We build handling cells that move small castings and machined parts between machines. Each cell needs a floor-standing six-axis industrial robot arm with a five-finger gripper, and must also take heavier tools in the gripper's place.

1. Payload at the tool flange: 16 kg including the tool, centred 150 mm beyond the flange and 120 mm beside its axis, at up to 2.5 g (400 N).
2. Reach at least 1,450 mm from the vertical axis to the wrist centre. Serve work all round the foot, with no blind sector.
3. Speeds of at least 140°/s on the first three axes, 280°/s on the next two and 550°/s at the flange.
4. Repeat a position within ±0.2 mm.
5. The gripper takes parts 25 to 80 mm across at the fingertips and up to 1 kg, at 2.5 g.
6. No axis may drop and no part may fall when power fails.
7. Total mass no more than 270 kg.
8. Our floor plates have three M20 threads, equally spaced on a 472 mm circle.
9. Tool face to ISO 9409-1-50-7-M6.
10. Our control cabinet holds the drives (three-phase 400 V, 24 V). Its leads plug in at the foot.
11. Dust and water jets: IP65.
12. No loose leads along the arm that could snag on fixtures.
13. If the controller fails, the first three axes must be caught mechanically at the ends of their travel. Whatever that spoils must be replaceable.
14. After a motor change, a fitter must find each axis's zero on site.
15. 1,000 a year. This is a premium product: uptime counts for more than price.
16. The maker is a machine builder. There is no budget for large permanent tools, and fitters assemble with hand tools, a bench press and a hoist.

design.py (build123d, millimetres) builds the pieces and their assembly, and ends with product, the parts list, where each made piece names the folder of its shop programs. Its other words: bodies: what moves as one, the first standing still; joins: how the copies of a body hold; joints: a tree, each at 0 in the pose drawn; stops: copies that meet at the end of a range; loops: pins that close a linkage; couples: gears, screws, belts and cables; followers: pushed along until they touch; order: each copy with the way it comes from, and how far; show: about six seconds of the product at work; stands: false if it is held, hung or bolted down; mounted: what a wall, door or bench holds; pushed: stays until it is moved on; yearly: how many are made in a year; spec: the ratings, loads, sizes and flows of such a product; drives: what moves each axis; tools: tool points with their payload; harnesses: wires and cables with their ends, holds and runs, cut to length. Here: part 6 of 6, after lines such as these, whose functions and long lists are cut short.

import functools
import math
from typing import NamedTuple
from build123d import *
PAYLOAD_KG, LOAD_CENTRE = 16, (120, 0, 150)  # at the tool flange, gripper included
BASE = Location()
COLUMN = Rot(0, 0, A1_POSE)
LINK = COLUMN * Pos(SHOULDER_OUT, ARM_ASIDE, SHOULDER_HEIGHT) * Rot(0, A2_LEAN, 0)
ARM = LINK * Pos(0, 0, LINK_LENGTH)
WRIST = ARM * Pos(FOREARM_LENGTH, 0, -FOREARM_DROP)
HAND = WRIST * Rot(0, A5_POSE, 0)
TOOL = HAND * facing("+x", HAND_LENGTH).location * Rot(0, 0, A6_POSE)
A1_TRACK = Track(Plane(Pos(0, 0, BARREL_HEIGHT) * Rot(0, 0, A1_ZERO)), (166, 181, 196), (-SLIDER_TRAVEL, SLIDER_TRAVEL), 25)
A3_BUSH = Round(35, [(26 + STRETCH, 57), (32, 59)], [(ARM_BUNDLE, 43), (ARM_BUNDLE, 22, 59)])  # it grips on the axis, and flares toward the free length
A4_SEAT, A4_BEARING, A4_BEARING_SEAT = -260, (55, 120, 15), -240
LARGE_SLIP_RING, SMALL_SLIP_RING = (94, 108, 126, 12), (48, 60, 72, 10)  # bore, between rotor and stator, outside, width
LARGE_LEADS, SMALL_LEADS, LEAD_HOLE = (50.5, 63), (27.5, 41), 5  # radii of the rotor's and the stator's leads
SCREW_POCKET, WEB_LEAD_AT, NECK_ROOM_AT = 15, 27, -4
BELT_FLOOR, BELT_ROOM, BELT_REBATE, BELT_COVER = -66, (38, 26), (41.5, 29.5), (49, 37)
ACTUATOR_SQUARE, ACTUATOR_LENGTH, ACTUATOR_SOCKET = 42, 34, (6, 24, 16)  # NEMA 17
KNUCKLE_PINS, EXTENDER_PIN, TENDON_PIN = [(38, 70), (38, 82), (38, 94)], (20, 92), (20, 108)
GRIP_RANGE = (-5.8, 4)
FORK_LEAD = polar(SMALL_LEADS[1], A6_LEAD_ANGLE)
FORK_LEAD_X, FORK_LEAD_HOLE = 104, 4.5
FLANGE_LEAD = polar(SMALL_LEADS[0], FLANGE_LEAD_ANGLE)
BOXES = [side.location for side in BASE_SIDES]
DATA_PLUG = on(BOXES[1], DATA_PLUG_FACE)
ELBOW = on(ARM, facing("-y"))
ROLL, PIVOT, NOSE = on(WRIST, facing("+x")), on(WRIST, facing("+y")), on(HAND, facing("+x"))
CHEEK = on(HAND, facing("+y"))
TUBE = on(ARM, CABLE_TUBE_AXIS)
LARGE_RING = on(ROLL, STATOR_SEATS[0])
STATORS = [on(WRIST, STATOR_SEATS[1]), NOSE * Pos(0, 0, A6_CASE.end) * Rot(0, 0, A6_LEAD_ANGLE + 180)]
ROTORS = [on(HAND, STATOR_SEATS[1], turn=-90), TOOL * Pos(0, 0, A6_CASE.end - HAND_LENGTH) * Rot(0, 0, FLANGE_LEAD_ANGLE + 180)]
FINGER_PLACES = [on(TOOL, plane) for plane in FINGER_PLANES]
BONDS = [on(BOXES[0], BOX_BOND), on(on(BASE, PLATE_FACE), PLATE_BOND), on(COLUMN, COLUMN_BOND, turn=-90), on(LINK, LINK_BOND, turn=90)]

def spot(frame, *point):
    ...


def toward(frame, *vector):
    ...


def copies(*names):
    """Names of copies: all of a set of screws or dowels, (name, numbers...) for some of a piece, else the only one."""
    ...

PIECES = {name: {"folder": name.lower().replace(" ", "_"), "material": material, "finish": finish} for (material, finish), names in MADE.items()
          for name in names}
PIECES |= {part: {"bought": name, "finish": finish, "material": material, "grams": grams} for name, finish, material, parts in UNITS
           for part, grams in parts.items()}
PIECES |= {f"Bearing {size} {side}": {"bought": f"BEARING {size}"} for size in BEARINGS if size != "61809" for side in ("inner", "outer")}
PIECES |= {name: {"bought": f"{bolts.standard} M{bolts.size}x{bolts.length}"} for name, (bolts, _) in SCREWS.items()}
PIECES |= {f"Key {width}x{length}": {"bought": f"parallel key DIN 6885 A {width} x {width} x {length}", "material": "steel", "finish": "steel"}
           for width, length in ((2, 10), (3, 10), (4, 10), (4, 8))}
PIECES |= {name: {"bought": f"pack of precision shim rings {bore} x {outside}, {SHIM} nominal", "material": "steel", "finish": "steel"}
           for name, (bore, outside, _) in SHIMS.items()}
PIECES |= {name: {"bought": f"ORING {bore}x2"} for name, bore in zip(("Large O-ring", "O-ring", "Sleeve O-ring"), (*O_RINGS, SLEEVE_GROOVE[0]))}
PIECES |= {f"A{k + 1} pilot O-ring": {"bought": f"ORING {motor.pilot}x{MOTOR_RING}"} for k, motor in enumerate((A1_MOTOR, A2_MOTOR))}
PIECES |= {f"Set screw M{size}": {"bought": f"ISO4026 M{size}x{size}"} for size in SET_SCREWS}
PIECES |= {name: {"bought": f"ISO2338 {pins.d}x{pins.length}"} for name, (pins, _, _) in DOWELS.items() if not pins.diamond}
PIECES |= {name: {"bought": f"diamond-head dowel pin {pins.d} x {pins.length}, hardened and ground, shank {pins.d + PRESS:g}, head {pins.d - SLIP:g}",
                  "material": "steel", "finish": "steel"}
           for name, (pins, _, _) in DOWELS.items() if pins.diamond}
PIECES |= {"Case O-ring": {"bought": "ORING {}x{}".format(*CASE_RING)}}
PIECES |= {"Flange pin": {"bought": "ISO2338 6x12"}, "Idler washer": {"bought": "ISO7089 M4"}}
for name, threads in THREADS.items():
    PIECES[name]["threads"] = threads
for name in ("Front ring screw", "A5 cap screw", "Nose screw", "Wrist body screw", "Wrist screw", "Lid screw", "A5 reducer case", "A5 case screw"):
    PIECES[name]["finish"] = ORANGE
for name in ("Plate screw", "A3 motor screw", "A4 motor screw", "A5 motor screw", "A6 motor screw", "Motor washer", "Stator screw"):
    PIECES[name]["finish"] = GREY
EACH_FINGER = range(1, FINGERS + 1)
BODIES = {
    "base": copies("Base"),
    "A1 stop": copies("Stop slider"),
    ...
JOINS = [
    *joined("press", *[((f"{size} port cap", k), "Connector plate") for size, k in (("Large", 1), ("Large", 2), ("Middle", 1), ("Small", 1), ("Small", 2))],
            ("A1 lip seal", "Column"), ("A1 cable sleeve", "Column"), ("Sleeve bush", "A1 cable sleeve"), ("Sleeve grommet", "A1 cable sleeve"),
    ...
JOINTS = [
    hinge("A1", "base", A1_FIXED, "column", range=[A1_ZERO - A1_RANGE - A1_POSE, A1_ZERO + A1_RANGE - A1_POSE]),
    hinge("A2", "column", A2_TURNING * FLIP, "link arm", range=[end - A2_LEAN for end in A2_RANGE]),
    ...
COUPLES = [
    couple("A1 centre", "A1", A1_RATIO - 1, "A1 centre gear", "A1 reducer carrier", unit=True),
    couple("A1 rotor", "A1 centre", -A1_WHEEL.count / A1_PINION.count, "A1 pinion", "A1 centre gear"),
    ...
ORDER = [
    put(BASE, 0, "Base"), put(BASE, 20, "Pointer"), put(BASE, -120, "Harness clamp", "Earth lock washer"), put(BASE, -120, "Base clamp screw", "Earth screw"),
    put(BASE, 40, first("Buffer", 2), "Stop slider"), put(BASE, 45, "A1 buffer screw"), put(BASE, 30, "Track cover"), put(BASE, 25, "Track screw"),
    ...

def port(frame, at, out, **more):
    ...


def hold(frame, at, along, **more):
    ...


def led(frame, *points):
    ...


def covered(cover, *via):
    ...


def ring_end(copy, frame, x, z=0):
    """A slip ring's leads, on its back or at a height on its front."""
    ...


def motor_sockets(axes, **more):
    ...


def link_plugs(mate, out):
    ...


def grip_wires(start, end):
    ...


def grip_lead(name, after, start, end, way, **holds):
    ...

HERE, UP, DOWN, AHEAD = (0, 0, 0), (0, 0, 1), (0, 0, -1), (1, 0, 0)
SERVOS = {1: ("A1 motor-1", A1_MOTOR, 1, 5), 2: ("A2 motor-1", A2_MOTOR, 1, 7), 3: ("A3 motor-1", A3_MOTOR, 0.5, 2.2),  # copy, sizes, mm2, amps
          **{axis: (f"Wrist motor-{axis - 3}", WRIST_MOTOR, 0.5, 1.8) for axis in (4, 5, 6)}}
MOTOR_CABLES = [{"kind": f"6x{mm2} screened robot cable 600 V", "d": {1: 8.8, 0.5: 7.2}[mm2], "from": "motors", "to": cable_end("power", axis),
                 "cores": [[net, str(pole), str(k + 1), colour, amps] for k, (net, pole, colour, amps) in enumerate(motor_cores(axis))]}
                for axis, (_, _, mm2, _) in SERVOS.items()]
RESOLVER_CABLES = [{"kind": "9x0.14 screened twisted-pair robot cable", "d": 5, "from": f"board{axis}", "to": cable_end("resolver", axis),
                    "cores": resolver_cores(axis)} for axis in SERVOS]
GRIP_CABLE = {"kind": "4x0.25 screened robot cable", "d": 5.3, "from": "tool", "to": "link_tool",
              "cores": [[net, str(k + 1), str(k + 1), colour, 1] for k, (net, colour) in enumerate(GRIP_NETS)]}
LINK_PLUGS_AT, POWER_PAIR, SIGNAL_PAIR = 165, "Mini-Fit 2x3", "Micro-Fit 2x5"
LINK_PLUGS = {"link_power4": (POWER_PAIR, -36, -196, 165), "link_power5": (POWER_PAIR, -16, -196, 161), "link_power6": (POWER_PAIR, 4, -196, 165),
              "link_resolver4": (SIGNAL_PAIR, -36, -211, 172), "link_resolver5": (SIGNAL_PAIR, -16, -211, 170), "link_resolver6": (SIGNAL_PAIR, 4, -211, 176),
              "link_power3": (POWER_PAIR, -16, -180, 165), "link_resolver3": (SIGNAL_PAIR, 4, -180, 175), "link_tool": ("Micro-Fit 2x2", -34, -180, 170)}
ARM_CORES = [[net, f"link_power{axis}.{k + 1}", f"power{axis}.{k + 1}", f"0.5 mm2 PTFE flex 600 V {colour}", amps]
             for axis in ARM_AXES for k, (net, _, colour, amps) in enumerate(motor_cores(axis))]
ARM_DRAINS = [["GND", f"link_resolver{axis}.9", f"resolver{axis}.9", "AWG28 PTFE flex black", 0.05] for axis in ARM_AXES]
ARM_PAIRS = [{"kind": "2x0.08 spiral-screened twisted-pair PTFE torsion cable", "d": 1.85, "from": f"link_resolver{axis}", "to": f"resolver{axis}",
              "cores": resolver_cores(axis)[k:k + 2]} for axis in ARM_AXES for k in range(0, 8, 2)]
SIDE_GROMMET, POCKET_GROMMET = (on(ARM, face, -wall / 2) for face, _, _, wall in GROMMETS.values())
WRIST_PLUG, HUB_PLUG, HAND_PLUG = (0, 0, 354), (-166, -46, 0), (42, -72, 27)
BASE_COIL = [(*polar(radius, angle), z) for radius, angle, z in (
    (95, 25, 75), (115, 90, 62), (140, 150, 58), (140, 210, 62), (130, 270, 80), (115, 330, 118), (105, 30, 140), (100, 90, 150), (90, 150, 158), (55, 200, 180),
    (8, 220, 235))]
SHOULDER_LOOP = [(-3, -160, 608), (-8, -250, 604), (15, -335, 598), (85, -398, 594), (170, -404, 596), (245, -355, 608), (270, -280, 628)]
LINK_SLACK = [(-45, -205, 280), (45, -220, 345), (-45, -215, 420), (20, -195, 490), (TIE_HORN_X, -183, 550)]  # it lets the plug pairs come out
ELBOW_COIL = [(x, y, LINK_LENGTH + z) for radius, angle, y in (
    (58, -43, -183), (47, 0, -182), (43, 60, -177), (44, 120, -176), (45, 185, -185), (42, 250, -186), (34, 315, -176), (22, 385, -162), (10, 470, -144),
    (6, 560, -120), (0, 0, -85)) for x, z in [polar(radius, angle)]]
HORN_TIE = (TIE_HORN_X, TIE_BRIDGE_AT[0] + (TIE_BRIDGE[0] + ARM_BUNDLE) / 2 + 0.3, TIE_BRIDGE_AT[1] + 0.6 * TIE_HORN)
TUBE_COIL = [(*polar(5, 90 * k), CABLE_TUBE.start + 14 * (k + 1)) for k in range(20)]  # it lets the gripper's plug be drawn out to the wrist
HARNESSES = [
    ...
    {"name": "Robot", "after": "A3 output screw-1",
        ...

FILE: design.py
     "runs": [covered("ties", "motors", 315, *led(BASE, (245, -178, 183), (227, -138, 146), (229, -112, 134), (240, -65, 104), (222, -10, 86)), "base"),
              ["tool", 240, *led(BASE, (250, -70, 175), (235, -20, 115)), "base"],
              ["earth", 95, *led(BASE, (198, -27, 97), (207, -13, 91)), "base"],
              *[[f"board{axis}", length, "data"] for axis, length in zip(SERVOS, (115, 110, 110, 115, 120, 125))],
              covered("ties", "data", 170, *led(BASE, (232, 55, 118), (215, 10, 90)), "base"),
              covered("braid", "base", 1320, *led(BASE, *BASE_COIL), "bush"), ["bush", 130, "sleeve", 76, "column"],
              ["motors", 100, "bond1"], ["bond2", 190, *led(BASE, (262, -25, 120), (225, -6, 92)), "base"],
              ["column", 250, *led(COLUMN, (15, -14, 530), (60, -28, 500), (92, -22, 425)), "bond3"], ["shoulder", 100, "bond4"],
              ["column", 440, *led(COLUMN, (10, -8, 560), (50, -30, 575), (72, -25, 525)), "power1"],
              ["column", 215, *led(COLUMN, (5, -12, 555), (42, -12, 588), (72, 22, 565)), "resolver1"],
              ["column", 230, *led(COLUMN, (20, -8, 560), (90, 15, 580)), "power2"],
              ["column", 260, *led(COLUMN, (20, -8, 570), (70, 12, 592), (115, 50, 580)), "resolver2"],
              covered("ties", "column", 182, *led(COLUMN, (0, 0, 550), (0, -16, 592)), "tub"),
              covered("conduit 29", "tub", 680, *led(COLUMN, *SHOULDER_LOOP), "shoulder"),
              *[["shoulder", length, *led(LINK, (-16, -188, 66)), name] for name, (*_, length) in LINK_PLUGS.items()]],
     "wires": [["PE", "motors.PE11", "earth.1", "2.5 mm2 flex green-yellow"],
               *[["PE", f"motors.PE{7 + k}", f"bond{k + 1}.1", "1.5 mm2 flex green-yellow"] for k in range(len(BONDS))]],
     "cables": [*MOTOR_CABLES, *RESOLVER_CABLES, GRIP_CABLE]},
    {"name": "Arm", "after": "A3 output screw-1",
     "ends": {**link_plugs("Robot", UP), **motor_sockets((3,), fitted_in_place=True), **motor_sockets((4, 5, 6)),
              "wrist": port(TUBE, WRIST_PLUG, DOWN, by="JST SM 4", mates="Wrist feed.in", body="forearm", after="@wrist unit")},
     "holds": {"fan": hold(LINK, (-16, -196, LINK_PLUGS_AT + 70), UP), "horn": hold(LINK, HORN_TIE, UP, tie="Link arm-1"),
               "elbow": hold(ELBOW, (0, 0, A3_BUSH.start + 3.5), DOWN, by="Harness bush-1", after="Harness bush-1"),
               "side": hold(SIDE_GROMMET, HERE, UP, by="Side grommet-1", after="Side grommet-1"), "branch": hold(SIDE_GROMMET, (0, 0, 20), UP),
               "pocket": hold(POCKET_GROMMET, HERE, UP, by="Pocket grommet-1", after="Pocket grommet-1")},
     "runs": [*[[plug, 70, "fan"] for plug in LINK_PLUGS], covered("braid", "fan", 540, *led(LINK, *LINK_SLACK), "horn"),
              covered("braid", "horn", 505, *led(LINK, *ELBOW_COIL), "elbow"),
              ["elbow", 142, *led(ARM, (-20, -14, 24), (-60, -22, 54)), "side"], covered("sleeve", "side", 20, "branch"),
              *[covered("sleeve", "branch", length, f"power{axis}") for axis, length in ((4, 275), (5, 165), (6, 210))],
              *[covered("sleeve", "branch", length, f"resolver{axis}") for axis, length in ((4, 260), (5, 175), (6, 195))],
              ["elbow", 116, *led(ARM, (-12, -20, 2), (-33, -6, 14)), "pocket"],
              covered("sleeve", "pocket", 94, "power3"), covered("sleeve", "pocket", 125, "resolver3"),
              covered("twisted", "elbow", 402, *led(ARM, (8, -25, -5), (28, -30, -6)), *led(TUBE, *TUBE_COIL), "wrist")],
     "wires": [*ARM_CORES, *ARM_DRAINS, *grip_wires("link_tool", "wrist")], "cables": ARM_PAIRS},

    {"name": "Data", "after": "Board screw-1",
     "ends": {"plug": port(DATA_PLUG, HERE, DOWN, on="Data box-1", drawn="Data connector-1", by="heavy-duty", amps=10),
              "board": {"board": "Resolver board-1", "ref": "J7"}},
     "runs": [covered("twisted", "plug", 80, *led(BOXES[1], (61, -46, 42), (55, -52, 62), (42, -56, 68)), "board")],
     "wires": [[net, f"plug.{k + 1}", f"board.{k + 1}", f"AWG24 {colour}", amps]
               for k, (net, colour, amps) in enumerate((("+24V", "red", 0.3), ("GND", "black", 0.3), ("BUS_A", "white", 0.05), ("BUS_B", "blue", 0.05)))]},
    grip_lead("Wrist feed", "Large slip ring stator-1", port(TUBE, WRIST_PLUG, UP, by="JST SM 4", mates="Arm.wrist", body="forearm", fitted_in_place=True),
              ring_end("Large slip ring stator-1", LARGE_RING, -LARGE_LEADS[1]),
              [105, *led(ROLL, (-37, 17, -293), (-46, 11, -286), (-47.5, 3, -279), (-54, 0, -275), (-60, 0, -270), (-LARGE_LEADS[1], 0, A4_SEAT))]),
    grip_lead("Hub", "A4 hub screw-1", ring_end("Large slip ring rotor-1", LARGE_RING, -LARGE_LEADS[0], LARGE_SLIP_RING[3]),
              port(WRIST, HUB_PLUG, (-1, 0, 0), by="PicoBlade 4", mates="Wrist.in", body="wrist"), [45]),
    grip_lead("Wrist", "Slip ring stator-1", port(WRIST, HUB_PLUG, AHEAD, by="PicoBlade 4", mates="Hub.out", body="wrist"),
              ring_end("Slip ring stator-1", STATORS[0], -SMALL_LEADS[1]),
              [185, *led(WRIST, (-148, -40, 16), (-125, -42, -18), (-100, -36, 16), (-70, -WEB_LEAD_AT, 0), (-54, -26, 0), (-45, -26, 0),
                         (-SMALL_LEADS[1], -32, 0))]),
    grip_lead("Fork", "Slip ring stator-2", ring_end("Slip ring rotor-1", ROTORS[0], -SMALL_LEADS[0], SMALL_SLIP_RING[3]),
              port(HAND, HAND_PLUG, (-1, 0, 0), by="PicoBlade 4", mates="Hand.in", body="hand", row=toward(CHEEK)),
              [64, *led(HAND, (0, -69, 28), (8, -75, 29), (22, -73, 28))]),
    grip_lead("Hand", "Slip ring stator-2", port(HAND, HAND_PLUG, AHEAD, by="PicoBlade 4", mates="Fork.out", body="hand", row=toward(CHEEK), fitted_in_place=True),
              ring_end("Slip ring stator-2", STATORS[1], -SMALL_LEADS[1]),
              [24, "belt", 105, *led(HAND, (85, -70, 24.5), (99, -71.5, 21), (FORK_LEAD_X, -62, FORK_LEAD[1]), (FORK_LEAD_X, -42, FORK_LEAD[1]), (112, *FORK_LEAD),
                                  (128, *FORK_LEAD))],
              belt=hold(HAND, (66, BELT_FLOOR - 1.8, 26), AHEAD, by="glue", on="Fork-1")),
    grip_lead("Gripper", "Adapter screw-1", ring_end("Slip ring rotor-2", ROTORS[1], -SMALL_LEADS[0], SMALL_SLIP_RING[3]),
              port(TOOL, ACTUATOR_SOCKET, UP, on="Grip actuator-1", by="JST PH 4", row=toward(TOOL, *AHEAD), fitted_in_place=True),
              [85, *led(TOOL, (*FLANGE_LEAD, 10), (-11, 25, 30), (-3, 25, 39), (5, 24, 33))])]

product = {
    "name": "Six-axis industrial robot, 16 kg, with five-finger gripper",
    "yearly": 1000,
    "pieces": PIECES, "bodies": BODIES, "joins": JOINS, "joints": JOINTS, "couples": COUPLES,
    "loops": [{"between": [f"tendon {k}", f"finger {k}"], "at": spot(place, *TENDON_PIN, 0), "axis": toward(place)}
              for k, place in zip(EACH_FINGER, FINGER_PLACES)],
    "followers": [{"joint": "A1 stop", "between": copies("Stop slider", "Column"), "pushed": True}],
    "stops": [{"joint": "A1 stop", "at": end, "between": copies("Stop slider", ("Buffer", k + 1))} for k, end in enumerate(A1_TRACK.ends)],
    "drives": [
        {"joint": "A1", "by": copies("A1 motor", "A1 rotor"), "rated": 640, "peak": 1900, "speed": 156, "brake": True},
        {"joint": "A2", "by": copies("A2 motor", "A2 rotor"), "rated": 950, "peak": 2500, "speed": 156, "brake": True},
        {"joint": "A3", "by": copies("A3 motor", "A3 rotor"), "rated": 260, "peak": 660, "speed": 156, "brake": True},
        {"joint": "A4", "by": copies("Wrist motor", "Wrist rotor"), "rated": 87, "peak": 204, "speed": 330, "brake": True},
        {"joint": "A5", "by": copies(("Wrist motor", 2), ("Wrist rotor", 2)), "rated": 82, "peak": 178, "speed": 330, "brake": True, "with": "A4"},
        {"joint": "A6", "by": copies(("Wrist motor", 3), ("Wrist rotor", 3)), "rated": 33, "peak": 73, "speed": 615, "brake": True, "with": "A5"},
        {"joint": "grip", "by": copies("Grip actuator", "Actuator rod"), "rated": 450, "peak": 490, "speed": 10}],
    "tools": [{"on": "Tool flange-1", "at": spot(TOOL, *LOAD_CENTRE), "payload_kg": PAYLOAD_KG}],
    "order": ORDER, "harnesses": HARNESSES,
    "show": [
        {"move": {"A1": 45, "A2": 35, "A3": 5, "A5": 33, "grip": GRIP_RANGE[1]}, "seconds": 1.4},
        {"move": {"grip": GRIP_RANGE[0]}, "seconds": 1},
        {"move": {"A1": 0, "A2": -15, "A3": -20, "A4": 90, "A5": -50, "A6": 180}, "seconds": 1.4},
        {"move": {"A1": -60, "A2": 30, "A3": 0, "A4": 0, "A5": 43, "A6": -90}, "seconds": 1.4},
        {"move": {"grip": GRIP_RANGE[1]}, "seconds": 1},
        {"move": {"A1": 0, "A2": 0, "A3": 0, "A5": 0, "A6": 0, "grip": 0}, "seconds": 1.2}],
    "stands": False, "mounted": ["Base-1"],
    "spec": {"grams": 236500, "ip": 65, "mates": [["Tool flange-1", "PCD 50"]],
             "loads": [{"on": "Tool flange-1", "newtons": 400, "way": [0, 0, -1], "at": spot(TOOL, *LOAD_CENTRE)}]}}
